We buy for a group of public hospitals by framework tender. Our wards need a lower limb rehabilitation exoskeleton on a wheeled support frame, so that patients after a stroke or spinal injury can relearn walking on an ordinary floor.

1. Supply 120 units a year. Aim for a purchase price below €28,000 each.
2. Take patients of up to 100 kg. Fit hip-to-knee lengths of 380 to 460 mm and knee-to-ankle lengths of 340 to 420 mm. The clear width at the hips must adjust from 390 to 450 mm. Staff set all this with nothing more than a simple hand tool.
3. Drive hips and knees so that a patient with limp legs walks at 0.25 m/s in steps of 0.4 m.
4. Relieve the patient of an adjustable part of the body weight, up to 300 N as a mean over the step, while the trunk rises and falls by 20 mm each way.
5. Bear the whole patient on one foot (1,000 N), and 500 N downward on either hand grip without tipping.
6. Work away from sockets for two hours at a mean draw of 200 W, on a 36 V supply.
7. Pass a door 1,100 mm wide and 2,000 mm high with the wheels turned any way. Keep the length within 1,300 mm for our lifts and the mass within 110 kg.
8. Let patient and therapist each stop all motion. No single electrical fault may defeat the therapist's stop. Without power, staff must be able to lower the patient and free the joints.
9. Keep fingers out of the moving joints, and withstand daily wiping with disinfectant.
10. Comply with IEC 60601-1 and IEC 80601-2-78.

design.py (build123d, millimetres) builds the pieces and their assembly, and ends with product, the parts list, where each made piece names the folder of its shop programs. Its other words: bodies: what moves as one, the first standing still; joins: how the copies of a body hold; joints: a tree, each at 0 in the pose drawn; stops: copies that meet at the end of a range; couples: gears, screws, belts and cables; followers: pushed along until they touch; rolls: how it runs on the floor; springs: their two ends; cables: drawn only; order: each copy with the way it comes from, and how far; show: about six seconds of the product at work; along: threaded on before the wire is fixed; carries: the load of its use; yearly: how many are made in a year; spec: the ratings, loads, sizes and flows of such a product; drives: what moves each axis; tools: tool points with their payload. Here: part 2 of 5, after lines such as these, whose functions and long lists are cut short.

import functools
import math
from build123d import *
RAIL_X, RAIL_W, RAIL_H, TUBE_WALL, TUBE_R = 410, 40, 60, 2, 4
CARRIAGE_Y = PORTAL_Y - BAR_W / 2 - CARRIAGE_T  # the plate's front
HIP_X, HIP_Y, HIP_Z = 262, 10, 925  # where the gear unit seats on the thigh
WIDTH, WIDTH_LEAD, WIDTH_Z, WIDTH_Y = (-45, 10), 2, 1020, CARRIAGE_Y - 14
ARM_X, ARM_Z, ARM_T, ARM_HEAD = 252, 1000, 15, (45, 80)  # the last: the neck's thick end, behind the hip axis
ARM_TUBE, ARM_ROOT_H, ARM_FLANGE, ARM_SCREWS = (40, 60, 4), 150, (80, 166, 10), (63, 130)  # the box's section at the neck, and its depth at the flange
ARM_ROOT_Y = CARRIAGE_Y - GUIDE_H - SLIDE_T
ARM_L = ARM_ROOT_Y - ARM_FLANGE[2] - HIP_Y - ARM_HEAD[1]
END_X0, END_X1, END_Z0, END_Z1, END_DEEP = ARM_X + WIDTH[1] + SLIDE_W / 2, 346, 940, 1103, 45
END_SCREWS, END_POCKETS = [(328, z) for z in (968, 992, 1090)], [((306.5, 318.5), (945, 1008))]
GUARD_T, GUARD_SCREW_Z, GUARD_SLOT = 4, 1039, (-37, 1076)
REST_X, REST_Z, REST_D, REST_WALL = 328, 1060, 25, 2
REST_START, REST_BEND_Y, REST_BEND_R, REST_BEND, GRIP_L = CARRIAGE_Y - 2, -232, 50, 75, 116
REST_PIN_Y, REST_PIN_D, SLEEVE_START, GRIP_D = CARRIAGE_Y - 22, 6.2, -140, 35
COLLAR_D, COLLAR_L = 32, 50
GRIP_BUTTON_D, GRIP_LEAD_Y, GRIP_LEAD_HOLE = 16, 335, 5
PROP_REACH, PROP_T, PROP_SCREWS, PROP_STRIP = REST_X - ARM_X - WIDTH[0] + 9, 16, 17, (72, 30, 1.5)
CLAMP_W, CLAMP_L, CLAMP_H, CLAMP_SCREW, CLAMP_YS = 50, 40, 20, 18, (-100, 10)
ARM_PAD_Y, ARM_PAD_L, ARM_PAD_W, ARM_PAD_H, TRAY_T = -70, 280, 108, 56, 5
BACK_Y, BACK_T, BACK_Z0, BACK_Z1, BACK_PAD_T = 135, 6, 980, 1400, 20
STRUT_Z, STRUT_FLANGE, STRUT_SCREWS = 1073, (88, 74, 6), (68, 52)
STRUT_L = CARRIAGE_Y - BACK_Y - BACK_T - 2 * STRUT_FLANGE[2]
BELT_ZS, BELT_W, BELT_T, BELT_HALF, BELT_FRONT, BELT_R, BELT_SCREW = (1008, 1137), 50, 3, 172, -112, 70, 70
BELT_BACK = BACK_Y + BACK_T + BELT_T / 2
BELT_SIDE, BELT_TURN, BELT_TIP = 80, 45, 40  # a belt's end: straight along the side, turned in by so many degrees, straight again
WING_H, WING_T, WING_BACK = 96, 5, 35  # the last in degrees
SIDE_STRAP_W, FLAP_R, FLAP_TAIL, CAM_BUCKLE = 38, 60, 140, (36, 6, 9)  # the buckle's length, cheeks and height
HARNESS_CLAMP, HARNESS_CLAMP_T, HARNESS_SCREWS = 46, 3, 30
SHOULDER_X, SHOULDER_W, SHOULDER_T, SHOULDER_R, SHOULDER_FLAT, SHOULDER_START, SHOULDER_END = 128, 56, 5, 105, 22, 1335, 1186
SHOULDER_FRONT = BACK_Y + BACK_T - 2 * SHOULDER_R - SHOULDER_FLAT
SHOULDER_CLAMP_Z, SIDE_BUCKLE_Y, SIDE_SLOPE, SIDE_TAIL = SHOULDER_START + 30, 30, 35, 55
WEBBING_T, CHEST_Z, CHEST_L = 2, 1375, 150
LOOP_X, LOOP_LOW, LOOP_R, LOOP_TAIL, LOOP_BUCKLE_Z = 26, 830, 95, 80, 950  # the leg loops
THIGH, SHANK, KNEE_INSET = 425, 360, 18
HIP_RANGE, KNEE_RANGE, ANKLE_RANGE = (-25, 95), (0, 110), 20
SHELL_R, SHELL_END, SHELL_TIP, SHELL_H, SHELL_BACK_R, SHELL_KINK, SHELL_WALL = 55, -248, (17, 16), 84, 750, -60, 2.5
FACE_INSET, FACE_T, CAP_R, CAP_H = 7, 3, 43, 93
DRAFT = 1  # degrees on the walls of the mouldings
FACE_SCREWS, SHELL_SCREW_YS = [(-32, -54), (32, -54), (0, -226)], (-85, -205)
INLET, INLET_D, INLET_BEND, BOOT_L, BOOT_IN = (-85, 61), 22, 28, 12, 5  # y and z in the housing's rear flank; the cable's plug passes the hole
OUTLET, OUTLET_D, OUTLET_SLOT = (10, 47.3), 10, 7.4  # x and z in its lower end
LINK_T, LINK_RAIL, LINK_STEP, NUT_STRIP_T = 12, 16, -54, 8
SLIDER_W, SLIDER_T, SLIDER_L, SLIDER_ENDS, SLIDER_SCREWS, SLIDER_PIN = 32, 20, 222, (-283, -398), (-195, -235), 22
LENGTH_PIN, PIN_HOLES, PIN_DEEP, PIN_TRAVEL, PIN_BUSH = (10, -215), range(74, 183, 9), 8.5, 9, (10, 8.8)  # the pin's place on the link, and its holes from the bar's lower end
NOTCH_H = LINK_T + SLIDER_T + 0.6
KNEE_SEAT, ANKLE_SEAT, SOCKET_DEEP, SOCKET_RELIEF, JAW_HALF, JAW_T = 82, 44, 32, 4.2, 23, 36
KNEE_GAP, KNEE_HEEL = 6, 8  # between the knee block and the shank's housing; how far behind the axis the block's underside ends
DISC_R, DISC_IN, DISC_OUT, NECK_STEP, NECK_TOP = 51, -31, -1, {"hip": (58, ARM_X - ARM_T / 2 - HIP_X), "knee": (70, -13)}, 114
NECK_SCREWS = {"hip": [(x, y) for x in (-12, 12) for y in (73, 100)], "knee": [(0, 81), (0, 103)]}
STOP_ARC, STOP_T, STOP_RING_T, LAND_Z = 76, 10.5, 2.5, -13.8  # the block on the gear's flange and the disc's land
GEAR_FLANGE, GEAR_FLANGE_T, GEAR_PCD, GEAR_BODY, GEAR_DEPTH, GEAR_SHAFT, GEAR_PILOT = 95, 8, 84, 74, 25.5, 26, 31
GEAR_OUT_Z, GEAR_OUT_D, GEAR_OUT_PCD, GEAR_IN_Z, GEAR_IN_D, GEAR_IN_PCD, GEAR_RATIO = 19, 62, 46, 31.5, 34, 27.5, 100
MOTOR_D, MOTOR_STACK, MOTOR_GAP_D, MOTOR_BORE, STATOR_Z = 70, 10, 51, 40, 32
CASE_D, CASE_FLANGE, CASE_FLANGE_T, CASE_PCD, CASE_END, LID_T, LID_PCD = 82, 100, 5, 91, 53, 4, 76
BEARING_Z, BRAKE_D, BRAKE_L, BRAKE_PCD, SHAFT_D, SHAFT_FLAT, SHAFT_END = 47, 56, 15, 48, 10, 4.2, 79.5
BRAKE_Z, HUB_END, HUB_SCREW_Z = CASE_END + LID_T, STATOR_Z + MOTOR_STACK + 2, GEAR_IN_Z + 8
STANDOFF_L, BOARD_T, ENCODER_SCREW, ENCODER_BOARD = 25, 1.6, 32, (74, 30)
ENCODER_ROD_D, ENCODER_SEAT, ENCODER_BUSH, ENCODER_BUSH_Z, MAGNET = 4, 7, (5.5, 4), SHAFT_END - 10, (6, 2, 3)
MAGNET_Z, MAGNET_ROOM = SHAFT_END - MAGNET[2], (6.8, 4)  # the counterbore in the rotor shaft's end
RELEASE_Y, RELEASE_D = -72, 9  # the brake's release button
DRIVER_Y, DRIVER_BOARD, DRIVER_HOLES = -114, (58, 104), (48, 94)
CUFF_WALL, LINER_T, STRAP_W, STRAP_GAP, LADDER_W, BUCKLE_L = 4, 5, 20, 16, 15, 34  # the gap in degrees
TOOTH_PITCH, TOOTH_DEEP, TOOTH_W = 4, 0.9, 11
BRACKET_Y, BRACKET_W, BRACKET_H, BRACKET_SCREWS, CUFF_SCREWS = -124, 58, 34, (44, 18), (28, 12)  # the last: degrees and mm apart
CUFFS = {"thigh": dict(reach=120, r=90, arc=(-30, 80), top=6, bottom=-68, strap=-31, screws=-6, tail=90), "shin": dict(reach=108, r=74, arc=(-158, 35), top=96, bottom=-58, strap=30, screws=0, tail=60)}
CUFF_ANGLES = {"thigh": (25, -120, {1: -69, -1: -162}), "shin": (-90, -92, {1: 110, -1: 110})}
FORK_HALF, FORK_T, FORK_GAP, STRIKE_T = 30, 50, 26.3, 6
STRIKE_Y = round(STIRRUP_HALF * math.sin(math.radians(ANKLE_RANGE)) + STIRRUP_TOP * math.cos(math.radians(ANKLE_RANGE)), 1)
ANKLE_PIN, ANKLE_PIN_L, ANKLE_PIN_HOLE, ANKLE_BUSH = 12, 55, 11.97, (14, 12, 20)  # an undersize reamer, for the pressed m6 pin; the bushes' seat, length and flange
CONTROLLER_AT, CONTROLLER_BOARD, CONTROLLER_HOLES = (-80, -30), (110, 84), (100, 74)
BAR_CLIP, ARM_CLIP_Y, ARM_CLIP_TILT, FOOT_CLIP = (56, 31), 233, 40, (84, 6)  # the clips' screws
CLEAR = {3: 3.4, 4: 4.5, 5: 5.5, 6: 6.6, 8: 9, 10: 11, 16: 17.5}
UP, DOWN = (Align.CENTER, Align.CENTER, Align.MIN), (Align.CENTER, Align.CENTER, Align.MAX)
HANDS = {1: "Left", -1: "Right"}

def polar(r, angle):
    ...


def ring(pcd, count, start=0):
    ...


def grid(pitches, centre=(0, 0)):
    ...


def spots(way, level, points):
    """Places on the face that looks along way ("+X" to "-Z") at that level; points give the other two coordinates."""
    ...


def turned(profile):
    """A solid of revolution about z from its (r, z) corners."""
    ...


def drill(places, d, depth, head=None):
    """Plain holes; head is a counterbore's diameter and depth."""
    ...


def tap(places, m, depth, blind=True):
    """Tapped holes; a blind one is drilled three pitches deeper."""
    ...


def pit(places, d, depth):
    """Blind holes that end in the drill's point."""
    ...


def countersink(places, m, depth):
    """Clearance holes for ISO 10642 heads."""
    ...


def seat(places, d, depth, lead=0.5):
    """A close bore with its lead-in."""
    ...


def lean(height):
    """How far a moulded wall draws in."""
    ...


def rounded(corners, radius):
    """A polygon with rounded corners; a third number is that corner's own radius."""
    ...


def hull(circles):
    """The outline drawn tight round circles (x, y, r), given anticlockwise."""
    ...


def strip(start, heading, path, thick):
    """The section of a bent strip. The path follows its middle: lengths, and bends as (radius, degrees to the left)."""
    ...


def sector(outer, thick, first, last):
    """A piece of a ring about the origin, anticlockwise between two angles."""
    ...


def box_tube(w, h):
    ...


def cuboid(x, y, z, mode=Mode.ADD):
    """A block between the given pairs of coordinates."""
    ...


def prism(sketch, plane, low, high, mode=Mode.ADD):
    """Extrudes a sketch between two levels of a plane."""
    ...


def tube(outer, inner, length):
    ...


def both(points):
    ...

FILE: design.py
def make_hip_arm():
    """One of two like halves of a closed box, since the foot hangs inboard of it and twists it. Its origin is its root; z runs forward.
    The box deepens with the moment, so that a step of 1000 N stresses the weld at the flange by 10 MPa, under its fatigue limit."""
    w, h, t = ARM_TUBE
    slope = math.atan2((ARM_ROOT_H - h) / 2, ARM_L)
    root, tip = (depth / 2 - 2 * t / math.cos(slope) for depth in (ARM_ROOT_H, h))
    ridge = Plane(Pos(0, ARM_ROOT_H / 2) * Rot(math.degrees(slope), 0, 0))
    with BuildPart() as half:
        prism(strip((0, -t / 2), 0, [w / 2 - 2 * t, (1.5 * t, -90)], t), ridge, 2 * t * math.tan(slope), ARM_L / math.cos(slope))
        mirror(about=Plane.XZ)
        prism(rounded([(-root, 0), (root, 0), (tip, ARM_L), (-tip, ARM_L)], 0), Plane.YZ, w / 2 - t, w / 2)
        tap(arm_clip(), 4, t, blind=False)
    return half.part


def arm_clip():
    return spots("+X", ARM_TUBE[0] / 2, [(0, ARM_ROOT_Y - ARM_FLANGE[2] - ARM_CLIP_Y)])


def make_hip_arm_flange():
    w, h, t = ARM_FLANGE
    with BuildPart() as flange:
        with BuildSketch():
            RectangleRounded(w, h, 8)
            RectangleRounded(ARM_TUBE[0] - 14, ARM_ROOT_H - 40, 6, mode=Mode.SUBTRACT)
        extrude(amount=t)
        drill(spots("+Z", t, grid(ARM_SCREWS)), CLEAR[8], t)
    return flange.part


def prop_screws():
    return [sum(ARM_HEAD) / 2 + s * PROP_SCREWS / 2 for s in HANDS]


def make_hip_arm_neck():
    """Closes the tube and reaches the hip disc with a tongue. Its origin lies on the hip axis; x runs back to the carriage."""
    (front, end), low, half = ARM_HEAD, NECK_STEP["hip"][0], ARM_TUBE[0] / 2
    bottom, top = (ARM_Z - HIP_Z + s * ARM_TUBE[1] / 2 for s in (-1, 1))
    outline = [(-JAW_HALF, low, 2), (front + 5, low, 20), (end, bottom, 0), (end, top, 0), (front - 5, top, 10), (JAW_HALF + 2, NECK_TOP, 10), (-JAW_HALF, NECK_TOP, 6)]
    with BuildPart() as neck:
        prism(rounded(outline, 0), Plane.XY, -half, half)
        for s in HANDS:
            cuboid((-JAW_HALF, front), (0, NECK_TOP), (s * ARM_T / 2, s * half), Mode.SUBTRACT)
        tap(spots("+Z", ARM_T / 2, NECK_SCREWS["hip"]), 8, ARM_T, blind=False)
        tap(spots("+Y", top, [(x, 0) for x in prop_screws()]), 8, 17)
    return neck.part


def make_arm_prop():
    """Lies across the hip arm's neck and props the arm tube, under which it slides as the width is set."""
    half, inner = (ARM_HEAD[1] - ARM_HEAD[0]) / 2, -ARM_TUBE[0] / 2
    with BuildPart() as prop:
        prism(rounded([(inner, -half, 3), (PROP_REACH, -half), (PROP_REACH, half), (inner, half, 3)], 8), Plane.XY, 0, PROP_T)
        drill(spots("+Z", PROP_T, [(0, s * PROP_SCREWS / 2) for s in HANDS]), CLEAR[8], PROP_T)
    return prop.part


def make_prop_strip():
    return webbing(*PROP_STRIP)


def make_end_block(hand):
    """Carries the width screw and the arm tube. Its origin is the carriage plate's front, on the robot's middle plane at floor height."""
    x0, x1, y = END_X0, END_X1, lambda v: v - CARRIAGE_Y
    with BuildPart() as block:
        prism(rounded([(x0, END_Z0), (x1, END_Z0), (x1, END_Z1), (x0, END_Z1)], 5), Plane.XZ, 0, END_DEEP)
        drill(spots("-Y", -END_DEEP, END_SCREWS), CLEAR[6], END_DEEP, head=(11, END_DEEP - 31))
        seat(spots("-Y", -END_DEEP, [(REST_X, REST_Z)]), REST_D + 0.1, END_DEEP)
        for (left, right), (low, high) in END_POCKETS:
            prism(rounded([(left, low), (right, low), (right, high), (left, high)], 5.2), Plane.XZ, 0, END_DEEP - 8, Mode.SUBTRACT)
        drill(spots("-X", x0, [(y(WIDTH_Y), WIDTH_Z)]), 12, x1 - x0)
        drill(spots("+X", x1, [(y(REST_PIN_Y), REST_Z)]), CLEAR[6], x1 - REST_X)
        tap(spots("-X", x0, [(y(REST_PIN_Y), REST_Z)]), 6, REST_X - x0, blind=False)
        tap(spots("+X", x1, [(y(REST_PIN_Y), GUARD_SCREW_Z)]), 6, 14)
    return block.part if hand > 0 else mirror(block.part, Plane.YZ)


def make_post_guard():
    """Covers the gap between end block and post; x runs backward from the carriage plate's front, y up from the width screw."""
    top, pin = END_Z1 - WIDTH_Z, REST_PIN_Y - CARRIAGE_Y
    with BuildPart() as guard:
        prism(rounded([(-END_DEEP, -22), (20, -22), (70, 30), (70, top), (-END_DEEP, top)], 6), Plane.XY, -GUARD_T / 2, GUARD_T / 2)
        drill(spots("+Z", GUARD_T / 2, [(WIDTH_Y - CARRIAGE_Y, 0)]), 13, GUARD_T)
        with BuildSketch():
            with Locations((GUARD_SLOT[0], GUARD_SLOT[1] - WIDTH_Z)):
                SlotOverall(18, 5, rotation=90)
        extrude(amount=GUARD_T / 2, both=True, mode=Mode.SUBTRACT)
        drill(spots("+Z", GUARD_T / 2, [(pin, REST_Z - WIDTH_Z), (pin, GUARD_SCREW_Z - WIDTH_Z)]), CLEAR[6], GUARD_T)
    return guard.part


# ================================================================ arm rests
def grip_shape(outer, inner, straight):
    """A tube that runs from y = straight to the origin, and there bends up into the grip."""
    with BuildPart() as part:
        with BuildLine(Plane.YZ) as path:
            Line((straight, 0), (0, 0))
            bend = JernArc((0, 0), (-1, 0), REST_BEND_R, -REST_BEND)
            PolarLine(bend @ 1, GRIP_L, direction=bend % 1)
        with BuildSketch(Plane.XZ.offset(-straight)):
            Circle(outer / 2)
            Circle(inner / 2, mode=Mode.SUBTRACT)
        sweep(path=path.line)
    return part.part


def make_arm_tube():
    """Bent annealed, then hardened and tempered: 1000 N on the grip stresses it to 450 MPa over the prop."""
    with BuildPart() as part:
        add(grip_shape(REST_D, REST_D - 2 * REST_WALL, REST_START - REST_BEND_Y))
        drill(spots("+X", REST_D / 2, [(REST_PIN_Y - REST_BEND_Y, 0)]), REST_PIN_D, REST_D)
        drill(spots("-Z", -REST_D / 2, [(0, GRIP_LEAD_Y - REST_BEND_Y)]), GRIP_LEAD_HOLE, 2 * REST_WALL)  # where the tube bends least
    return part.part


COLLAR_OUTSIDE = [(COLLAR_D / 2 - 1.5, COLLAR_L), (COLLAR_D / 2, COLLAR_L - 1.5), (COLLAR_D / 2, 0)]
COLLAR_INSIDE = [(REST_D / 2 + 0.55, COLLAR_L), (REST_D / 2 + 0.05, COLLAR_L - 0.5), (REST_D / 2 + 0.05, 0)]


def make_arm_collar():
    """Bonded on the arm tube, it butts on the end block where the cross holes line up."""
    return turned(COLLAR_OUTSIDE + COLLAR_INSIDE[::-1])


def make_grip_sleeve():
    return grip_shape(GRIP_D, REST_D, SLEEVE_START - REST_BEND_Y)


GRIP_CAP_OUTSIDE = [(REST_D / 2 - REST_WALL - 1, -15), (REST_D / 2 - REST_WALL - 0.1, -13), (REST_D / 2 - REST_WALL - 0.1, 0), (GRIP_D / 2, 0), (GRIP_D / 2, 3.5), (GRIP_D / 2 - 1.5, 5)]


def make_grip_cap():
    """Tapped M16 x 1 for the wearer's stop button."""
    return turned([(GRIP_BUTTON_D / 2, -15), *GRIP_CAP_OUTSIDE, (GRIP_BUTTON_D / 2, 5)])


def make_grip_button_body():
    r = GRIP_BUTTON_D / 2
    with BuildPart() as body:
        add(turned([(0, -3.1), (6.9, -3.1), (6.9, -0.5), (6.1, -0.5), (6.1, 2), (r + 0.2, 2), (r + 1, 1.2), (r + 1, 0), (r, 0), (r, -15), (r - 1, -15), (r - 1, -26), (0, -26)]))
        for x in (-4, 0, 4):  # solder tabs
            cuboid((x - 0.25, x + 0.25), (-1.4, 1.4), (-33, -26))
    return body.part


def make_grip_button():
    return turned([(0, -3.1), (3, -3.1), (3, -1.5), (6.8, -1.5), (6.8, -0.5), (6, -0.5), (6, 2), (5.7, 2.3), (0, 2.3)])


def clamp_half():
    """Its origin lies on the tube's axis; saddle and cap leave a slit of 1 between them."""
    with BuildPart() as half:
        with BuildSketch():
            add(rounded([(-CLAMP_W / 2, 0.5, 0), (CLAMP_W / 2, 0.5, 0), (CLAMP_W / 2, CLAMP_H + 0.5), (-CLAMP_W / 2, CLAMP_H + 0.5)], 2))
            Circle(REST_D / 2, mode=Mode.SUBTRACT)
        extrude(amount=CLAMP_L / 2, both=True)
    return half.part


def make_clamp_saddle():
    with BuildPart() as saddle:
        add(clamp_half())
        tap(spots("+Y", CLAMP_H + 0.5, both([(CLAMP_SCREW, 0)])), 5, CLAMP_H, blind=False)
    return saddle.part


def make_clamp_cap():
    with BuildPart() as cap:
        add(clamp_half())
        drill(spots("+Y", CLAMP_H + 0.5, both([(CLAMP_SCREW, 0)])), CLEAR[5], CLAMP_H)
    return cap.part


def make_arm_tray():
    with BuildPart() as tray:
        with BuildSketch():
            RectangleRounded(ARM_PAD_W - 16, ARM_PAD_L - 16, 22)
            with Locations((0, -88), (0, 25)):
                RectangleRounded(56, 54, 10, mode=Mode.SUBTRACT)
        extrude(amount=TRAY_T)
        countersink(spots("+Z", TRAY_T, both([(CLAMP_SCREW, y - ARM_PAD_Y) for y in CLAMP_YS])), 5, TRAY_T)
    return tray.part


def make_arm_pad():
    """Self-skinning foam, with a trough for the forearm."""
    with BuildPart() as pad:
        with BuildSketch():
            RectangleRounded(ARM_PAD_W, ARM_PAD_L, 28)
        extrude(amount=ARM_PAD_H, taper=3)
        fillet(pad.edges().group_by(Axis.Z)[-1], 14)
        with Locations(Location((0, 0, ARM_PAD_H + 46), (90, 0, 0))):
            Cylinder(58, 2 * ARM_PAD_L, mode=Mode.SUBTRACT)
    return pad.part


# ================================================================ harness
def make_back_strut():
    with BuildPart() as strut:
        prism(box_tube(RAIL_W, RAIL_H), Plane.XY, 0, STRUT_L)
    return strut.part


def make_strut_flange():
    with BuildPart() as flange:
        with BuildSketch():
            RectangleRounded(*STRUT_FLANGE[:2], 8)
            Circle(8, mode=Mode.SUBTRACT)
        extrude(amount=STRUT_FLANGE[2])
        drill(spots("+Z", STRUT_FLANGE[2], grid(STRUT_SCREWS)), CLEAR[8], STRUT_FLANGE[2])
    return flange.part


def harness_clamps():
    """Middles of the belts' clamp plates, then of the shoulder straps', from the back strut's axis."""
    return both([(BELT_SCREW, z - STRUT_Z) for z in BELT_ZS]), both([(SHOULDER_X, SHOULDER_CLAMP_Z - STRUT_Z)])


def clamp_screws(middles):
    return [(x, y + s * HARNESS_SCREWS / 2) for x, y in middles for s in HANDS]


def make_harness_clamp():
    """Squeezes the webbing against the back plate across most of its width."""
    with BuildPart() as plate:
        add(webbing(HARNESS_CLAMP, HARNESS_CLAMP, HARNESS_CLAMP_T))
        drill(spots("+Z", HARNESS_CLAMP_T, clamp_screws([(0, 0)])), CLEAR[5], HARNESS_CLAMP_T)
    return plate.part


def back_outline():
    wide = SHOULDER_X + SHOULDER_W / 2
    half = [(BELT_HALF - BELT_R - 4, BACK_Z0 - STRUT_Z), (BELT_HALF - BELT_R - 4, 150), (wide, SHOULDER_START - STRUT_Z - 10), (wide, BACK_Z1 - STRUT_Z)]
    return rounded(half + [(-x, y) for x, y in half[::-1]], 18)


def make_back_plate():
    with BuildPart() as plate:
        prism(back_outline(), Plane.XY, 0, BACK_T)
        prism(rounded([(-55, 110), (55, 110), (55, 170), (100, 285), (-100, 285), (-55, 170)], 15), Plane.XY, 0, BACK_T, Mode.SUBTRACT)
        drill(spots("+Z", BACK_T, grid(STRUT_SCREWS)), CLEAR[8], BACK_T)
        tap(spots("+Z", BACK_T, clamp_screws(sum(harness_clamps(), []))), 5, BACK_T, blind=False)
    return plate.part


def make_back_pad():
    with BuildPart() as pad:
        prism(back_outline(), Plane.XY, 0, BACK_PAD_T)
        drill(spots("+Z", BACK_PAD_T, grid(STRUT_SCREWS)), 20, BACK_PAD_T)
    return pad.part


def belt_shoulder(hand, out=0):
    """Where a belt's side starts to turn in, or a place that lies further out."""
    return Vector(hand * (BELT_HALF + out), BELT_BACK - BELT_R - BELT_SIDE)


def belt_end(along, out=0):
    """A place on the straight end of a belt's left side."""
    return belt_shoulder(1, -BELT_R) + Vector(polar(BELT_R + out, -BELT_TURN)) + Vector(polar(along, -90 - BELT_TURN))


def make_belt():
    """Runs round the back and the flanks, and leaves the front to the flap; its origin lies above the robot's hip line."""
    half = [BELT_TIP, (BELT_R, BELT_TURN), BELT_SIDE, (BELT_R, 90)]
    with BuildPart() as belt:
        prism(strip(belt_end(BELT_TIP), 90 - BELT_TURN, [*half, 2 * (BELT_HALF - BELT_R), *half[::-1]], BELT_T), Plane.XY, -BELT_W / 2, BELT_W / 2)
        drill(spots("+Y", BELT_BACK + BELT_T / 2, clamp_screws(both([(BELT_SCREW, 0)]))), CLEAR[5], BELT_T)
    return belt.part


def webbing(length, width, thick=WEBBING_T):
    with BuildPart() as tab:
        with BuildSketch():
            RectangleRounded(length, width, 4)
        extrude(amount=thick)
    return tab.part


def make_belt_flap():
    """Sewn to a belt's right end, drawn through the cam buckle on its left end and doubled back; hook tape keeps the tail down.
    It sets the girth inside the pads from 670 to 1130."""
    out, bend, fold = (BELT_T + WEBBING_T) / 2, 90 - BELT_TURN, CAM_BUCKLE[2] + 0.2
    (run, rise), corner = polar(1, bend), belt_end(0, out)
    slant = (corner.Y - BELT_FRONT - FLAP_R * (1 - run)) / rise
    front, to_fold = 2 * (corner.X - slant * run - FLAP_R * rise), slant - BELT_TIP + CAM_BUCKLE[0] + 1
    there = [(BELT_R + out, BELT_TURN), slant, (FLAP_R, bend), front, (FLAP_R, bend), to_fold]
    back = [(fold / 2, -180), to_fold - (fold * run - WEBBING_T - 0.2) / rise, (FLAP_R, -bend), FLAP_TAIL]
    with BuildPart() as flap:
        prism(strip(belt_shoulder(-1, out), -90, there + back, WEBBING_T), Plane.XY, -BELT_W / 2, BELT_W / 2)
    return flap.part


def make_leg_loop():
    """Sewn to the lower belt behind, it runs between the legs, over the closed belt in front and down through a cam buckle. Its origin is level with that belt."""
    back, front, over = BELT_BACK + (BELT_T + WEBBING_T) / 2, BELT_FRONT + WEBBING_T + 0.2, 3 * WEBBING_T + 0.6
    top, turn = BELT_W / 2 + 1, LOOP_LOW + LOOP_R - BELT_ZS[0]
    slip = (over - WEBBING_T - 0.2) / (2 - math.sqrt(2))  # two bends of 45 degrees lay the end back on the strap
    under = [top - 3 - turn, (LOOP_R, -90), back - front - 2 * LOOP_R, (LOOP_R, -90), top - turn]
    with BuildPart() as loop:
        prism(strip((back, top - 3), -90, [*under, (over / 2, 180), 2 * top, (slip, 45), (slip, -45), LOOP_TAIL], WEBBING_T), Plane.YZ, -SIDE_STRAP_W / 2, SIDE_STRAP_W / 2)
    return loop.part


def make_cam_buckle(width):
    """It stands on z = 0, and webbing of that width runs through it along x."""
    length, cheek, height = CAM_BUCKLE
    with BuildPart() as buckle:
        add(webbing(length, width + 2 * cheek, height - 2))
        cuboid((-length, length), (-width / 2 - 0.2, width / 2 + 0.2), (0, WEBBING_T), Mode.SUBTRACT)
        prism(rounded([(-12, height - 2, 0), (14, height - 2, 0), (14, height), (-4, height)], 1), Plane.XZ, 3 - width / 2, width / 2 - 3)
    return buckle.part


def make_belt_wing():
    inset = (BELT_T + WING_T) / 2
    path = [BELT_TIP, (BELT_R - inset, BELT_TURN), BELT_SIDE, (BELT_R - inset, WING_BACK)]
    with BuildPart() as wing:
        prism(strip(belt_end(BELT_TIP, -inset), 90 - BELT_TURN, path, WING_T), Plane.XY, -WING_H / 2, WING_H / 2)
        ends = wing.edges().filter_by(GeomType.LINE).filter_by(lambda e: abs(e.length - WING_T) < 0.01)
        fillet(ends, 12)
    return wing.part


def make_shoulder_strap():
    """Its origin is its end on the back plate's rear face."""
    rise, drop = BACK_Z1 - SHOULDER_START, BACK_Z1 - SHOULDER_END
    with BuildPart() as strap:
        prism(strip((SHOULDER_T / 2, 0), 90, [rise, (SHOULDER_R, 90), SHOULDER_FLAT, (SHOULDER_R, 90), drop], SHOULDER_T), Plane.YZ, -SHOULDER_W / 2, SHOULDER_W / 2)
        drill(spots("+Y", SHOULDER_T, clamp_screws([(0, SHOULDER_CLAMP_Z - SHOULDER_START)])), CLEAR[5], SHOULDER_T)
    return strap.part


def make_side_strap(hand):
    """Sewn across a shoulder strap's end, it runs under the armpit to a cam buckle on the upper belt. Its origin is level with that belt."""
    start, side = SHOULDER_X - SHOULDER_W / 2 + 4, BELT_HALF + (BELT_T + WEBBING_T) / 2
    bend, slope = side - SHOULDER_X - SHOULDER_W / 2, math.radians(SIDE_SLOPE)
    corner = SHOULDER_FRONT - WEBBING_T / 2 + bend
    rise, half = (SIDE_BUCKLE_Y - corner) * math.tan(slope), SIDE_STRAP_W / 2 / math.cos(slope)
    end, across = Vector(SIDE_BUCKLE_Y, 0) + Vector(polar(SIDE_TAIL, -SIDE_SLOPE)), Vector(polar(SIDE_STRAP_W / 2, 90 - SIDE_SLOPE))
    with BuildPart() as strap:
        prism(strip((start, corner - bend), 0, [side - bend - start, (bend, 90)], WEBBING_T), Plane.XY, rise - half, rise + half)
        prism(rounded([(corner, rise + half, 0), (corner, rise - half, 0), tuple(end - across)[:2], tuple(end + across)[:2]], 4), Plane.YZ, side - WEBBING_T / 2, side + WEBBING_T / 2)
    return strap.part if hand > 0 else mirror(strap.part, Plane.YZ)


def make_chest_tab():
    return webbing(SHOULDER_W + 24, STRAP_W)


def make_chest_strap():
    return webbing(STRAP_W, CHEST_L)


def make_chest_tail():
    """The chest strap's free end, which hangs down over the upper belt."""
    with BuildPart() as tail:
        prism(strip((0, 0), -90, [25, (20, -25), 49, (20, 25), 125], WEBBING_T), Plane.YZ, -5, 5)
    return tail.part


def make_chest_buckle():
    with BuildPart() as buckle:
        add(webbing(26, 36, 8))
        cuboid((-7, 7), (-4, 10), (3, 8), Mode.SUBTRACT)
    return buckle.part


# ================================================================ joint module
def make_gear_housing():
    """Its flange seats on z = 0; the output looks up."""
    r, neck, shaft_r, output_r = GEAR_BODY / 2, GEAR_OUT_Z - 1, GEAR_SHAFT / 2 + 0.45, GEAR_OUT_D / 2 + 0.45
    with BuildPart() as case:
        add(turned([(shaft_r, -GEAR_DEPTH), (r - 0.8, -GEAR_DEPTH), (r, 0.8 - GEAR_DEPTH), (r, 0), (GEAR_FLANGE / 2, 0), (GEAR_FLANGE / 2, GEAR_FLANGE_T), (r, GEAR_FLANGE_T),
                    (r, neck - 0.8), (r - 0.8, neck), (output_r, neck), (output_r, 2), (shaft_r, 2)]))
        drill(spots("+Z", GEAR_FLANGE_T, ring(GEAR_PCD, 12)), 3.5, GEAR_FLANGE_T)
        drill(spots("-Z", -GEAR_DEPTH, ring(0.86 * GEAR_BODY, 6, 30)), 5.2, 2)
    return case.part


def make_gear_output():
    r, shaft_r = GEAR_OUT_D / 2, GEAR_SHAFT / 2 + 0.45
    with BuildPart() as output:
        add(turned([(shaft_r, 2.3), (r - 0.5, 2.3), (r, 2.8), (r, GEAR_OUT_Z - 0.5), (r - 0.5, GEAR_OUT_Z), (GEAR_PILOT / 2, GEAR_OUT_Z), (GEAR_PILOT / 2, GEAR_OUT_Z - 2), (shaft_r, GEAR_OUT_Z - 2)]))
        drill(spots("+Z", GEAR_OUT_Z, ring(GEAR_OUT_PCD, 8)), 4, 6)
    return output.part


def make_gear_input():
    r, step_z = GEAR_SHAFT / 2, -GEAR_DEPTH - 0.4
    with BuildPart() as part:
        add(turned([(10.5, GEAR_OUT_Z + 1), (r - 0.5, GEAR_OUT_Z + 1), (r, GEAR_OUT_Z + 0.5), (r, step_z), (GEAR_IN_D / 2, step_z), (GEAR_IN_D / 2, -GEAR_IN_Z), (10.5, -GEAR_IN_Z)]))
        drill(spots("-Z", -GEAR_IN_Z, ring(GEAR_IN_PCD, 6)), 3, 4.5)
    return part.part


def make_motor_stator():
    with BuildPart() as stack:
        add(tube(MOTOR_D, MOTOR_GAP_D, MOTOR_STACK))
        with Locations((0, 0, MOTOR_STACK / 2)):
            with PolarLocations(MOTOR_GAP_D / 2, 18):
                Box(2.4, 1.2, MOTOR_STACK, mode=Mode.SUBTRACT)
    return stack.part


def make_motor_windings():
    inner, outer = MOTOR_GAP_D / 2 + 1.3, MOTOR_D / 2 - 2
    with BuildPart() as windings:
        for z, way in ((0, -1), (MOTOR_STACK, 1)):
            add(turned([(inner, z), (outer, z), (outer, z + 3.5 * way), (outer - 1.5, z + 5 * way), (inner + 1.5, z + 5 * way), (inner, z + 3.5 * way)]))
    return windings.part


def make_motor_rotor():
    outer = MOTOR_GAP_D / 2 - 0.6
    with BuildPart() as rotor:
        add(Pos(0, 0, -2) * tube(2 * outer, MOTOR_BORE, MOTOR_STACK + 4))
        with Locations((0, 0, MOTOR_STACK / 2)):
            with PolarLocations(outer, 20):  # gaps between the magnets
                Box(5.4, 0.5, MOTOR_STACK + 4, mode=Mode.SUBTRACT)
    return rotor.part


CASE_OUTSIDE = [(CASE_D / 2 - 0.5, CASE_END), (CASE_D / 2, CASE_END - 0.5), (CASE_D / 2, LINK_T + CASE_FLANGE_T), (CASE_FLANGE / 2, LINK_T + CASE_FLANGE_T), (CASE_FLANGE / 2, LINK_T)]
STATOR_BORE = [(MOTOR_D / 2 + 0.53, CASE_END), (MOTOR_D / 2 + 0.03, CASE_END - 0.5), (MOTOR_D / 2 + 0.03, STATOR_Z), (MOTOR_D / 2 - 1, STATOR_Z), (MOTOR_D / 2 - 1, GEAR_DEPTH + 1)]
GEAR_BORE = [(GEAR_BODY / 2 + 0.52, LINK_T), (GEAR_BODY / 2 + 0.02, LINK_T + 0.5), (GEAR_BODY / 2 + 0.02, GEAR_DEPTH + 1), STATOR_BORE[-1]]
LEAD_HOLE_Z, LEAD_HOLE_D, LEAD_SLOT = STATOR_Z + MOTOR_STACK + 4.5, 8.5, 5


def make_motor_housing():
    with BuildPart() as case:
        add(turned(CASE_OUTSIDE + GEAR_BORE[:-1] + STATOR_BORE[::-1]))
        drill(spots("+Z", LINK_T + CASE_FLANGE_T, ring(CASE_PCD, 4, 45)), CLEAR[4], CASE_FLANGE_T)
        tap(spots("+Z", CASE_END, ring(LID_PCD, 4, 45)), 3, 7.5)
        drill(spots("-Y", -CASE_D / 2, [(0, LEAD_HOLE_Z)]), LEAD_HOLE_D, 9)
        cuboid((-LEAD_SLOT / 2, LEAD_SLOT / 2), (-CASE_D, 0), (LEAD_HOLE_Z, CASE_END), Mode.SUBTRACT)  # the leads drop in with their plugs on
    return case.part


def make_lead_bush(hole, bore, length):
    r = hole / 2
    return turned([(bore / 2, 1), (r + 1, 1), (r + 1, 0), (r, 0), (r, -length), (bore / 2, -length)])


LID_OUTSIDE = [(13.5, BEARING_Z), (14, BEARING_Z + 0.5), (14, CASE_END - 2), (MOTOR_D / 2 - 0.5, CASE_END - 2), (MOTOR_D / 2, CASE_END - 1.5), (MOTOR_D / 2, CASE_END), (CASE_D / 2, CASE_END), (CASE_D / 2, BRAKE_Z)]
LID_INSIDE = [(11.01, BEARING_Z), (10.51, BEARING_Z + 0.5), (10.51, BEARING_Z + 5.5), (9.5, BEARING_Z + 5.5), (9.5, BRAKE_Z)]  # a 6801 bearing's outer ring floats here


def make_motor_end_plate():
    with BuildPart() as plate:
        add(turned(LID_OUTSIDE + LID_INSIDE[::-1]))
        drill(spots("+Z", BRAKE_Z, ring(LID_PCD, 4, 45)), CLEAR[3], LID_T)
        tap(spots("+Z", BRAKE_Z, ring(BRAKE_PCD, 3, 90) + ring(2 * ENCODER_SCREW, 2)), 3, LID_T + 2, blind=False)
    return plate.part


SHAFT_OUTSIDE = [(SHAFT_D / 2 - 0.5, SHAFT_END), (SHAFT_D / 2 - 0.015, SHAFT_END - 0.5), (SHAFT_D / 2 - 0.015, BEARING_Z + 5.5), (5.5, BEARING_Z + 5.5), (6.005, BEARING_Z + 5), (6.005, BEARING_Z), (7, BEARING_Z), (7, HUB_END),
                 (MOTOR_BORE / 2 - 0.5, HUB_END), (MOTOR_BORE / 2 - 0.02, HUB_END - 0.5), (MOTOR_BORE / 2 - 0.02, STATOR_Z - 2), (22, STATOR_Z - 2), (22, GEAR_IN_Z - 4)]
SHAFT_INSIDE = [(GEAR_IN_D / 2 + 0.51, GEAR_IN_Z - 4), (GEAR_IN_D / 2 + 0.01, GEAR_IN_Z - 3.5), (GEAR_IN_D / 2 + 0.01, GEAR_IN_Z), (2.3, GEAR_IN_Z),
                (2.3, ENCODER_BUSH_Z), (ENCODER_BUSH[0] / 2, ENCODER_BUSH_Z), (ENCODER_BUSH[0] / 2, SHAFT_END - MAGNET_ROOM[1]),
                (MAGNET_ROOM[0] / 2, SHAFT_END - MAGNET_ROOM[1]), (MAGNET_ROOM[0] / 2, SHAFT_END)]


def make_rotor_shaft():
    with BuildPart() as part:
        add(turned(SHAFT_OUTSIDE + SHAFT_INSIDE))
        drill(spots("+Z", HUB_END, ring(GEAR_IN_PCD, 6)), CLEAR[3], HUB_END - GEAR_IN_Z, head=(6, HUB_END - HUB_SCREW_Z))
        cuboid((SHAFT_FLAT, 8), (-8, 8), (BRAKE_Z, SHAFT_END), Mode.SUBTRACT)  # drives the brake disc
    return part.part


def make_bearing_inner():
    return tube(14.9, 12, 5)


def make_bearing_outer():
    return tube(21, 15, 5)


def make_brake_body():
    with BuildPart() as body:
        add(turned([(8, 0), (BRAKE_D / 2, 0), (BRAKE_D / 2, BRAKE_L - 0.5), (BRAKE_D / 2 - 0.5, BRAKE_L), (8, BRAKE_L), (8, 4.6), (20.5, 4.6), (20.5, 2), (8, 2)]))
        drill(spots("+Z", BRAKE_L, ring(BRAKE_PCD, 3, 90)), 3.2, BRAKE_L)
    return body.part


def make_brake_disc():
    with BuildPart() as disc:
        add(turned([(SHAFT_D / 2, 1), (7, 1), (7, 2.05), (20, 2.05), (20, 4.55), (7, 4.55), (7, 10), (SHAFT_D / 2, 10)]))
        cuboid((SHAFT_FLAT + 0.02, 5.5), (-3, 3), (1, 10))
    return disc.part


def make_brake_lever():
    """Pressed, it lifts the brake's armature, so that the limb can be moved without power. Its button lies flush in the housing's face."""
    with BuildPart() as lever:
        with BuildSketch():
            with Locations((0, (RELEASE_Y - 17) / 2)):
                SlotCenterToCenter(-RELEASE_Y - 17, 12, rotation=90)
        extrude(amount=1.5)
        with Locations((0, RELEASE_Y)):
            Cylinder(RELEASE_D / 2, SHELL_H + FACE_T - 0.3 - BRAKE_Z - BRAKE_L, align=UP)
    return lever.part


def make_ring_magnet():
    return tube(18, SHAFT_D + 0.02, 3)


ENCODER_ROD_Z = -GEAR_OUT_Z - 2 - ENCODER_SEAT
ENCODER_ROD_L, PILOT_R = SHAFT_END - 0.5 - ENCODER_ROD_Z, MAGNET[1] / 2 - 0.05
ENCODER_ROD_TIP = [(PILOT_R - 0.2, ENCODER_ROD_L), (PILOT_R, ENCODER_ROD_L - 0.2), (PILOT_R, MAGNET_Z - ENCODER_ROD_Z),
                   (ENCODER_ROD_D / 2 - 0.3, MAGNET_Z - ENCODER_ROD_Z), (ENCODER_ROD_D / 2, MAGNET_Z - ENCODER_ROD_Z - 0.5)]


def make_encoder_rod():
    """Stands on the step of a reamed seat in the disc; its tip runs in a bush in the rotor shaft, and ends in a pilot that centres the magnet."""
    return turned([(0, ENCODER_ROD_L), *ENCODER_ROD_TIP, (ENCODER_ROD_D / 2, 0), (0, 0)])


def make_encoder_bush():
    r, bore, length = ENCODER_BUSH[0] / 2, (ENCODER_ROD_D + 0.05) / 2, ENCODER_BUSH[1]
    return turned([(bore, 0), (r - 0.4, 0), (r, 0.6), (r, length), (bore, length)])


def make_sensor_magnet():
    """Magnetised across its diameter: its field, about 75 mT at the sensor over it, turns with the joint."""
    return tube(*MAGNET)


def make_standoff():
    with BuildPart() as standoff:
        with BuildSketch():
            RegularPolygon(2.75, 6, major_radius=False, rotation=30)
        extrude(amount=STANDOFF_L)
        Cylinder(1.5, 6, align=DOWN)
        drill(spots("+Z", STANDOFF_L, [(0, 0)]), 3, 7)
    return standoff.part


def bare_board(size, radius, holes):
    with BuildPart() as board:
        with BuildSketch():
            RectangleRounded(*size, radius)
        extrude(amount=BOARD_T)
        drill(spots("+Z", BOARD_T, holes), 3.2, BOARD_T)
    return board.part


def make_encoder_board():
    return bare_board(ENCODER_BOARD, 12, ring(2 * ENCODER_SCREW, 2))


def make_driver_board():
    return bare_board(DRIVER_BOARD, 3, grid(DRIVER_HOLES))


def make_controller_board():
    return bare_board(CONTROLLER_BOARD, 3, grid(CONTROLLER_HOLES))


# ================================================================ links
def link_outline(inset):
    x, r = SHELL_TIP
    return hull([(0, 0, SHELL_R - inset), (-x, SHELL_END + r, r - inset), (x, SHELL_END + r, r - inset)])


def flank(side, y, z):
    """A place on one of the housing's flanks, square to its wall, with x up the link."""
    x, r = SHELL_TIP
    slope = math.atan2(x, -SHELL_END - r) - math.asin((SHELL_R - r) / math.hypot(x, SHELL_END + r))
    reach = (SHELL_R - lean(z) - y * math.sin(slope)) / math.cos(slope)
    return Location(Plane((side * reach, y, z), x_dir=(-side * math.sin(slope), math.cos(slope), 0), z_dir=(side * math.cos(slope), math.sin(slope), lean(1))))


def shell_screws(inset=0):
    return [flank(s, y, LINK_RAIL / 2) * Pos(0, 0, -inset) for y in SHELL_SCREW_YS for s in HANDS]

def make_link_plate():
    edge = SHELL_WALL + 0.35
    with BuildPart() as plate:
        prism(link_outline(edge), Plane.XY, 0, LINK_RAIL)
        cuboid((-SHELL_R, SHELL_R), (LINK_STEP, SHELL_R), (LINK_T, LINK_RAIL), Mode.SUBTRACT)
        cuboid((-SLIDER_W / 2 - 0.05, SLIDER_W / 2 + 0.05), (SHELL_END, 0), (LINK_T, LINK_RAIL), Mode.SUBTRACT)
        seat(spots("-Z", 0, [(0, 0)]), GEAR_BODY + 0.02, LINK_T)
        tap(spots("-Z", 0, ring(GEAR_PCD, 12)), 3, LINK_T, blind=False)
        tap(spots("-Z", 0, ring(CASE_PCD, 4, 45)), 4, LINK_T, blind=False)
        drill(spots("-Z", 0, grid(BRACKET_SCREWS, (0, BRACKET_Y))), CLEAR[5], LINK_RAIL)
        tap(spots("+Z", LINK_RAIL, grid(DRIVER_HOLES, (0, DRIVER_Y))), 3, 7.5)
        drill(spots("-Z", 0, [(0, y) for y in SLIDER_SCREWS]), 8.4, LINK_T)
        drill(spots("+Z", LINK_T, [LENGTH_PIN]), CLEAR[6], LINK_T, head=(PIN_BUSH[0] - 0.03, PIN_BUSH[1] + 0.2))  # reamed undersize for the pressed bush
        tap(shell_screws(SHELL_WALL), 3, 7.5)
    return plate.part


def make_sliding_bar():
    """Its origin is the middle of its lower end. The slot's ends stop it on the two clamp screws."""
    low, high = SLIDER_SCREWS[1] - SLIDER_ENDS[0] + 0.2, SLIDER_SCREWS[0] - SLIDER_ENDS[1] - 0.2
    with BuildPart() as bar:
        with BuildSketch():
            with Locations((0, SLIDER_L / 2)):
                Rectangle(SLIDER_W, SLIDER_L)
            with Locations((0, (low + high) / 2)):
                SlotCenterToCenter(high - low, 8.4, rotation=90, mode=Mode.SUBTRACT)
        extrude(amount=SLIDER_T / 2, both=True)
        with BuildSketch(Plane.XY.offset(SLIDER_T / 2)):  # length scale, read at the shell's end
            with Locations(*[(10, y + SHELL_END - LENGTH_PIN[1]) for y in PIN_HOLES]):
                SlotOverall(8, 1.6)
        extrude(amount=-0.3, mode=Mode.SUBTRACT)
        pit(spots("-Z", -SLIDER_T / 2, [(LENGTH_PIN[0], y) for y in PIN_HOLES]), CLEAR[6], PIN_DEEP)
        tap(spots("+X", SLIDER_W / 2, [(SLIDER_PIN, 0)]), 8, SLIDER_W, blind=False)
        tap(spots("-Y", 0, [(0, 0)]), 6, 12)
    return bar.part


def make_nut_strip():
    half = (SLIDER_SCREWS[0] - SLIDER_SCREWS[1]) / 2
    with BuildPart() as nut:
        with BuildSketch():
            RectangleRounded(20, 2 * half + 18, 4)
        extrude(amount=NUT_STRIP_T)
        tap(spots("+Z", NUT_STRIP_T, [(0, -half), (0, half)]), 8, NUT_STRIP_T, blind=False)
    return nut.part


def make_pin_bush():
    """Sunk in the link plate under the sliding bar, it gives the length pin a steel thread."""
    d, length = PIN_BUSH
    with BuildPart() as bush:
        add(turned([(0, 0), (d / 2 - 0.5, 0), (d / 2, 0.5), (d / 2, length), (0, length)]))
        tap(spots("+Z", length, [(0, 0)]), 6, length, blind=False)
    return bush.part


def make_stop_block():
    """A lug on a ring that all twelve screws of the gear's flange clamp. It lies under the disc's skirt, where no finger gets at it."""
    outer, inner = GEAR_FLANGE / 2, GEAR_BODY / 2 + 0.05
    with BuildPart() as block:
        with BuildSketch() as outline:
            add(sector(outer, outer - inner, 270 - STOP_ARC / 2, 270 + STOP_ARC / 2))
            fillet([v for v in outline.vertices() if math.hypot(v.X, v.Y) > outer - 0.01], 4)
        extrude(amount=-STOP_T)
        add(Pos(0, 0, -STOP_RING_T) * tube(2 * outer, 2 * inner, STOP_RING_T))
        drill(spots("-Z", -STOP_T, ring(GEAR_PCD, 12)), CLEAR[3], STOP_T, head=(6, STOP_T - STOP_RING_T))
    return block.part


def make_disc(joint, hand):
    """The upper link's end: screwed to the gear's output, with a skirt over its flange. The stop block runs in an arc of its floor."""
    turns = [-hand * a for a in HIP_RANGE] if joint == "hip" else [hand * a for a in KNEE_RANGE]
    (step, face), skirt = NECK_STEP[joint], GEAR_FLANGE / 2 + 1
    with BuildSketch() as outline:
        Circle(DISC_R)
        add(rounded([(-JAW_HALF, 0, 0), (JAW_HALF, 0, 0), (JAW_HALF, NECK_TOP), (-JAW_HALF, NECK_TOP)], 6))
        fillet([v for v in outline.vertices() if abs(abs(v.X) - JAW_HALF) < 0.01 and v.Y < DISC_R], 14)
    with BuildSketch() as floor:
        Circle(GEAR_BODY / 2 + 1)
        add(sector(skirt, 20, 270 + min(turns) - STOP_ARC / 2, 270 + max(turns) + STOP_ARC / 2))
        fillet([v for v in floor.vertices() if math.hypot(v.X, v.Y) > skirt - 0.01], 3.5)
    with BuildPart() as disc:
        prism(outline.sketch, Plane.XY, DISC_IN, DISC_OUT)
        cuboid((-DISC_R, DISC_R), (step, NECK_TOP), (face, 0), Mode.SUBTRACT)
        drill(spots("+Z", DISC_OUT, [(0, 0)]), 2 * skirt, DISC_OUT - LAND_Z)
        prism(floor.sketch, Plane.XY, -GEAR_OUT_Z, LAND_Z, Mode.SUBTRACT)
        add(Pos(0, 0, -GEAR_OUT_Z) * tube(GEAR_PILOT - 0.06, 0, 1.5))
        drill(spots("+Z", 1.5 - GEAR_OUT_Z, [(0, 0)]), GEAR_SHAFT + 2, 3.5)
        seat(spots("+Z", ENCODER_ROD_Z + ENCODER_SEAT, [(0, 0)]), ENCODER_ROD_D + 0.03, ENCODER_SEAT)
        drill(spots("+Z", ENCODER_ROD_Z, [(0, 0)]), ENCODER_ROD_D - 0.3, ENCODER_ROD_Z - DISC_IN)
        drill(spots("-Z", DISC_IN, ring(GEAR_OUT_PCD, 8, 22.5)), CLEAR[4], -DISC_IN - GEAR_OUT_Z, head=(8, 5))
        drill(spots("-Z", DISC_IN, NECK_SCREWS[joint]), 8.4, face - DISC_IN)
    return disc.part


KNEE_BAR_Z = KNEE_INSET + LINK_T + SLIDER_T / 2


def bar_socket():
    """Section of the pocket for a sliding bar's end. It is closed all round, and the cutter runs out at its corners."""
    w, t, back = SLIDER_W + 0.1, SLIDER_T + 0.1, 1.3 * SOCKET_RELIEF
    with BuildSketch() as socket:
        Rectangle(w, t)
        with GridLocations(w - back, t - back, 2, 2):
            Circle(SOCKET_RELIEF)
    return socket.sketch


def make_knee_block(hand):
    """Reaches from the knee disc out over the shank's housing, and takes the thigh's sliding bar.
    Its underside follows the housing too closely for a finger at every angle; behind, it is cut back for the bent knee."""
    (low, inner), outer, r = NECK_STEP["knee"], KNEE_BAR_Z + JAW_T / 2, SHELL_R + KNEE_GAP
    on_arc = lambda x: (x, math.sqrt(r ** 2 - x ** 2))
    with BuildPart() as block:
        with BuildSketch():
            with BuildLine():
                Polyline(on_arc(KNEE_HEEL), (JAW_HALF, KNEE_SEAT), (JAW_HALF, NECK_TOP), (-JAW_HALF, NECK_TOP), on_arc(-JAW_HALF))
                ThreePointArc(on_arc(-JAW_HALF), on_arc(0), on_arc(KNEE_HEEL))
            make_face()
        extrude(amount=outer, dir=(0, 0, 1))
        fillet(block.edges().filter_by(Axis.Z).sort_by(Axis.Y)[:2], 1.5)
        cuboid((-JAW_HALF, JAW_HALF), (low, NECK_TOP), (inner, 0))
        fillet(block.edges().filter_by(Axis.Z).group_by(Axis.Y)[-1], 2)
        prism(Pos(0, KNEE_BAR_Z) * bar_socket(), Plane.XZ, -NECK_TOP, -KNEE_SEAT, Mode.SUBTRACT)
        drill(spots("-Y", SHELL_R, [(0, KNEE_BAR_Z)]), CLEAR[6], KNEE_SEAT - SHELL_R, head=(11, KNEE_SEAT - 5.5 - SHELL_R))
        drill(spots("+X", JAW_HALF, [(KNEE_SEAT + SLIDER_PIN, KNEE_BAR_Z)]), 8.4, 2 * JAW_HALF)
        tap(spots("-Z", inner, NECK_SCREWS["knee"]), 8, 19)
    return block.part if hand > 0 else mirror(block.part, Plane.YZ)


def housing_back(drop, margin=1):
    """All that lies under the housing's back, which falls away toward its lower end."""
    top, radius, front, end = SHELL_H - drop, SHELL_BACK_R - drop, SHELL_R + margin, SHELL_END - margin
    low = top - radius + math.sqrt(radius ** 2 - (end - SHELL_KINK) ** 2)
    with BuildPart() as back:
        with BuildSketch(Plane.YZ):
            with BuildLine():
                Polyline((end, low), (end, 0), (front, 0), (front, top), (SHELL_KINK, top))
                TangentArc((SHELL_KINK, top), (end, low), tangent=(-1, 0))
            make_face()
        extrude(amount=front, both=True)
    return back.part


@functools.cache
def crown(inset, drop, edge):
    """The housing's body: the link's outline, with draft, under its back."""
    with BuildPart() as body:
        extrude(link_outline(inset), amount=CAP_H, dir=(0, 0, 1), taper=DRAFT)
        add(housing_back(drop), mode=Mode.INTERSECT)
        fillet([e for e in body.edges() if e.bounding_box().min.Z > 1 and abs(e.center().Y - SHELL_KINK) + abs(e.center().X) > 1], edge)
    return body.part


def shell_room():
    return crown(SHELL_WALL, SHELL_WALL, 4.5)


def face_screws():
    """Seats of the face's screws."""
    fall = lambda y: SHELL_BACK_R - math.sqrt(SHELL_BACK_R ** 2 - max(SHELL_KINK - y, 0) ** 2)
    return [Pos(x, y, round(SHELL_H + FACE_T - 0.9 - fall(y), 1)) for x, y in FACE_SCREWS]


def bar_notch():
    """Lets the sliding bar out at the housing's lower end."""
    half, foot = SLIDER_W / 2 + 0.6, SLIDER_W / 2 + 0.6 + lean(4 * NOTCH_H)
    with BuildPart() as notch:
        prism(rounded([(-foot, 0), (foot, 0), (half, NOTCH_H), (-half, NOTCH_H)], 0), Plane.XZ, -SHELL_END - 6, 4 - SHELL_END)
    return notch.part


def outlet_slot():
    """Joins the cable's outlet to the notch, so that the housing comes off over the cable."""
    top = OUTLET[1] - 3
    half, foot = OUTLET_SLOT / 2, OUTLET_SLOT / 2 + lean(4 * top)
    with BuildPart() as slot:
        prism(Pos(OUTLET[0], 0) * rounded([(-foot, 0), (foot, 0), (half, top), (-half, top)], 0), Plane.XZ, -SHELL_END - 6, 4 - SHELL_END)
    return slot.part


def shell_moulding():
    with BuildPart() as shell:
        add(crown(0, 0, 7))
        add(shell_room(), mode=Mode.SUBTRACT)
        add([seat_ * turned([(0, -3.2), (3.3, -3.2), (3, -11), (0, -11)]) for seat_ in face_screws()])
        with BuildSketch(Plane.XY.offset(SHELL_H / 2)):  # window to the encoder and the driver
            Circle(40)
            with Locations((0, -86)):
                SlotOverall(172, 44, rotation=90)
        extrude(amount=SHELL_H, mode=Mode.SUBTRACT)
        add([bar_notch(), outlet_slot()], mode=Mode.SUBTRACT)
        drill(face_screws(), 2.3, 12)
    return shell.part


def make_housing_shell(hand):
    with BuildPart() as shell:
        add(shell_moulding())
        drill(shell_screws(-0.5), CLEAR[3], SHELL_WALL + 1)
        drill(spots("-Y", SHELL_END, [OUTLET]), OUTLET_D, 8)
        drill([flank(1, *INLET) * Pos(0, 0, 0.5)], INLET_D, SHELL_WALL + 1)
    return shell.part if hand > 0 else mirror(shell.part, Plane.YZ)


def cap_hollow():
    return turned([(0, SHELL_H), (CAP_R - 3.2, SHELL_H), (CAP_R - 3.4, CAP_H - 5), (CAP_R - 5, CAP_H - 3.6), (0, CAP_H - 3.6)])


def make_housing_face():
    with BuildPart() as face:
        add(crown(FACE_INSET, -FACE_T, 2))
        add(turned([(0, SHELL_H), (CAP_R + 0.2, SHELL_H), (CAP_R, CAP_H - 3), (CAP_R - 3, CAP_H), (CAP_R - 9, CAP_H), (CAP_R - 10, CAP_H - 1), (0, CAP_H - 1)]))
        add([housing_back(0), cap_hollow()], mode=Mode.SUBTRACT)
        drill([p * Pos(0, 0, 2) for p in face_screws()], 3.2, FACE_T + 3, head=(6.4, 2))
        drill(spots("+Z", CAP_H, [(0, RELEASE_Y)]), RELEASE_D + 1, CAP_H - SHELL_H + FACE_T)
    return face.part


# ================================================================ cuffs
# A cuff's own axes: z up the limb, x toward the link, y backward on the left leg.
def cuff_screws(limb, radius):
    """Places on a cuff, looking in at the limb: the bracket's four screws, then the strap's."""
    c = CUFFS[limb]
    return [Rot(0, 0, angle) * spots("-X", radius, [(0, z)])[0] for angle, z in (*grid(CUFF_SCREWS, (0, c["screws"])), (0, c["strap"]))]


def wavy_edge(r, levels, way):
    """What lies above (way 1) or below an edge that runs round the z axis, easing from each (angle, z) to the next."""
    points = [(a + (b - a) * k / 8, z0 + (z1 - z0) * (1 - math.cos(math.pi * k / 8)) / 2) for (a, z0), (b, z1) in zip(levels, levels[1:]) for k in range(8)] + levels[-1:]
    rails = [Edge.make_spline([(*polar(radius, angle), z) for angle, z in points], parameters=[angle for angle, _ in points]) for radius in (r - CUFF_WALL - 2, r + 2)]
    return Solid.extrude(Face.make_surface_from_curves(*rails), (0, 0, 100 * way))


def make_cuff(limb, hand):
    c = CUFFS[limb]
    first, last = c["arc"]
    with BuildPart() as cuff:
        if limb == "shin":  # a shield that is tallest over the shin bone
            prism(sector(c["r"], CUFF_WALL, first, last), Plane.XY, c["bottom"] - 2, c["top"] + 2)
            add(wavy_edge(c["r"], [(first - 4, c["top"]), (-100, c["top"]), (-42, c["top"]), (10, 52), (last + 4, 52)], 1), mode=Mode.SUBTRACT)
            add(wavy_edge(c["r"], [(first - 12, -30), (-120, c["bottom"]), (-64, c["bottom"]), (-4, -21), (last + 4, -21)], -1), mode=Mode.SUBTRACT)
        else:  # an open shell on the thigh's outer side; the strap takes the girth
            prism(sector(c["r"], CUFF_WALL, first, last), Plane.XY, c["bottom"], c["top"])
        fillet(cuff.edges().filter_by(lambda e: abs(e.length - CUFF_WALL) < 0.01), 12)
        countersink(cuff_screws(limb, c["r"] - CUFF_WALL - 0.2), 4, CUFF_WALL + 1)
    return cuff.part if hand > 0 else mirror(cuff.part, Plane.XZ)


def make_cuff_bracket(limb):
    c, half = CUFFS[limb], BRACKET_W / 2
    with BuildPart() as bracket:
        with BuildSketch():
            add(rounded([(c["r"] - 8, -half, 0), (c["reach"], -half), (c["reach"], half), (c["r"] - 8, half, 0)], 3))
            Circle(c["r"], mode=Mode.SUBTRACT)
            add(rounded([(c["r"] + 5, 15 - half), (c["reach"] - 5, 15 - half), (c["reach"] - 5, half - 15), (c["r"] + 5, half - 15)], 6.5), mode=Mode.SUBTRACT)
        extrude(amount=BRACKET_H / 2, both=True)
        tap(spots("+X", c["reach"], grid(BRACKET_SCREWS)), 5, 11)
        tap(cuff_screws(limb, c["r"] - 0.1)[:4], 4, 11.5)
    return bracket.part


def padding(outer, thick, angle, height):
    """A curved pad about the z axis, with its middle on +x."""
    with BuildPart() as pad:
        prism(sector(outer, thick, -angle / 2, angle / 2), Plane.XY, -height / 2, height / 2)
        fillet(pad.edges().filter_by(lambda e: abs(e.length - thick) < 0.01), 12)
    return pad.part


def make_thigh_liner():
    return padding(CUFFS["thigh"]["r"] - CUFF_WALL, LINER_T, 112, 80)


def make_thigh_pad():
    return padding(CUFFS["thigh"]["r"], LINER_T, 68, 76)


def make_shin_liner():
    return padding(CUFFS["shin"]["r"] - CUFF_WALL, LINER_T, 140, 160)


def make_calf_pad():
    return padding(CUFFS["shin"]["r"], LINER_T, 120, 70)


def cuff_strap(limb):
    with BuildPart() as strap:
        prism(sector(CUFFS[limb]["r"] + WEBBING_T, WEBBING_T, STRAP_GAP, 360), Plane.XY, -STRAP_W / 2, STRAP_W / 2)
        drill([Rot(0, 0, -CUFF_ANGLES[limb][1]) * spots("+X", CUFFS[limb]["r"] + 3, [(0, 0)])[0]], CLEAR[4], 4)
    return strap.part


def make_thigh_strap():
    return cuff_strap("thigh")


def make_shin_strap():
    return cuff_strap("shin")


def buckle_arc(r):
    return math.degrees(BUCKLE_L / r)


def ladder_teeth(r, first, last):
    """The notches between a ladder strap's teeth, on its face that is curved to r."""
    with BuildSketch() as notches:
        with PolarLocations(r, int(math.radians(last - first) * r / TOOTH_PITCH), first, last - first):
            Polygon((0.3, -1.5), (0.3, 1.5), (-TOOTH_DEEP, -1.5), align=None)
    return notches.sketch


def make_ladder_strap(limb):
    """Sewn to the strap's one end, it crosses the gap and runs through the ratchet buckle on the other."""
    r = CUFFS[limb]["r"] + WEBBING_T
    tip = -buckle_arc(r) - CUFFS[limb]["tail"]
    with BuildPart() as ladder:
        prism(sector(r + WEBBING_T, WEBBING_T, tip, STRAP_GAP + 22), Plane.XY, -LADDER_W / 2, LADDER_W / 2)
        prism(ladder_teeth(r + WEBBING_T, tip + 5, STRAP_GAP), Plane.XY, -TOOTH_W / 2, TOOTH_W / 2, Mode.SUBTRACT)
    return ladder.part


def make_strap_buckle(r):
    """Stands on a band that is curved to r, with its middle on +x."""
    half = buckle_arc(r) / 2
    with BuildPart() as buckle:
        prism(sector(r + 6, 6, -half, half), Plane.XY, -12, 12)
        prism(sector(r + WEBBING_T, 2 * WEBBING_T, -2 * half, 2 * half), Plane.XY, -LADDER_W / 2 - 0.2, LADDER_W / 2 + 0.2, Mode.SUBTRACT)
        prism(sector(r + 9, 4, -0.6 * half, 0.8 * half), Plane.XY, -8, 8)
    return buckle.part


# ================================================================ ankle and foot
def make_ankle_fork():
    """Its two bushes stand 38 apart, since the foot hangs inboard of it."""
    top, roof = ANKLE_SEAT + SOCKET_DEEP, STRIKE_Y + STRIKE_T
    half = [(13, -16, 12), (FORK_HALF, 16, 12), (FORK_HALF, roof + 8, 10), (JAW_HALF, ANKLE_SEAT + 8, 14), (JAW_HALF, top, 2)]
    with BuildPart() as fork:
        prism(rounded(half + [(-x, y, r) for x, y, r in half[::-1]], 0), Plane.XY, -FORK_T / 2, FORK_T / 2)
        for s in HANDS:
            cuboid((-40, 40), (ANKLE_SEAT - 4, top), (s * JAW_T / 2, s * FORK_T), Mode.SUBTRACT)
        prism(bar_socket(), Plane.XZ, -top, -ANKLE_SEAT, Mode.SUBTRACT)
        cuboid((-40, 40), (-20, roof), (-FORK_GAP / 2, FORK_GAP / 2), Mode.SUBTRACT)
        drill(spots("+Z", FORK_T / 2, [(0, 0)]), ANKLE_BUSH[0], FORK_T)
        drill(spots("-Y", roof, [(0, 0)]), CLEAR[6], ANKLE_SEAT - roof)
        drill(spots("+X", FORK_HALF, [(ANKLE_SEAT + SLIDER_PIN, 0)]), 8.4, 2 * FORK_HALF)
    return fork.part


def make_strike_plate():
    """Lies under the fork's roof: the plungers bear on it, and the stirrup's corners stop against it."""
    with BuildPart() as plate:
        add(webbing(2 * FORK_HALF, FORK_GAP - 0.7, STRIKE_T))
        countersink(spots("+Z", STRIKE_T, [(0, 0)]), 6, STRIKE_T)
    return plate.part
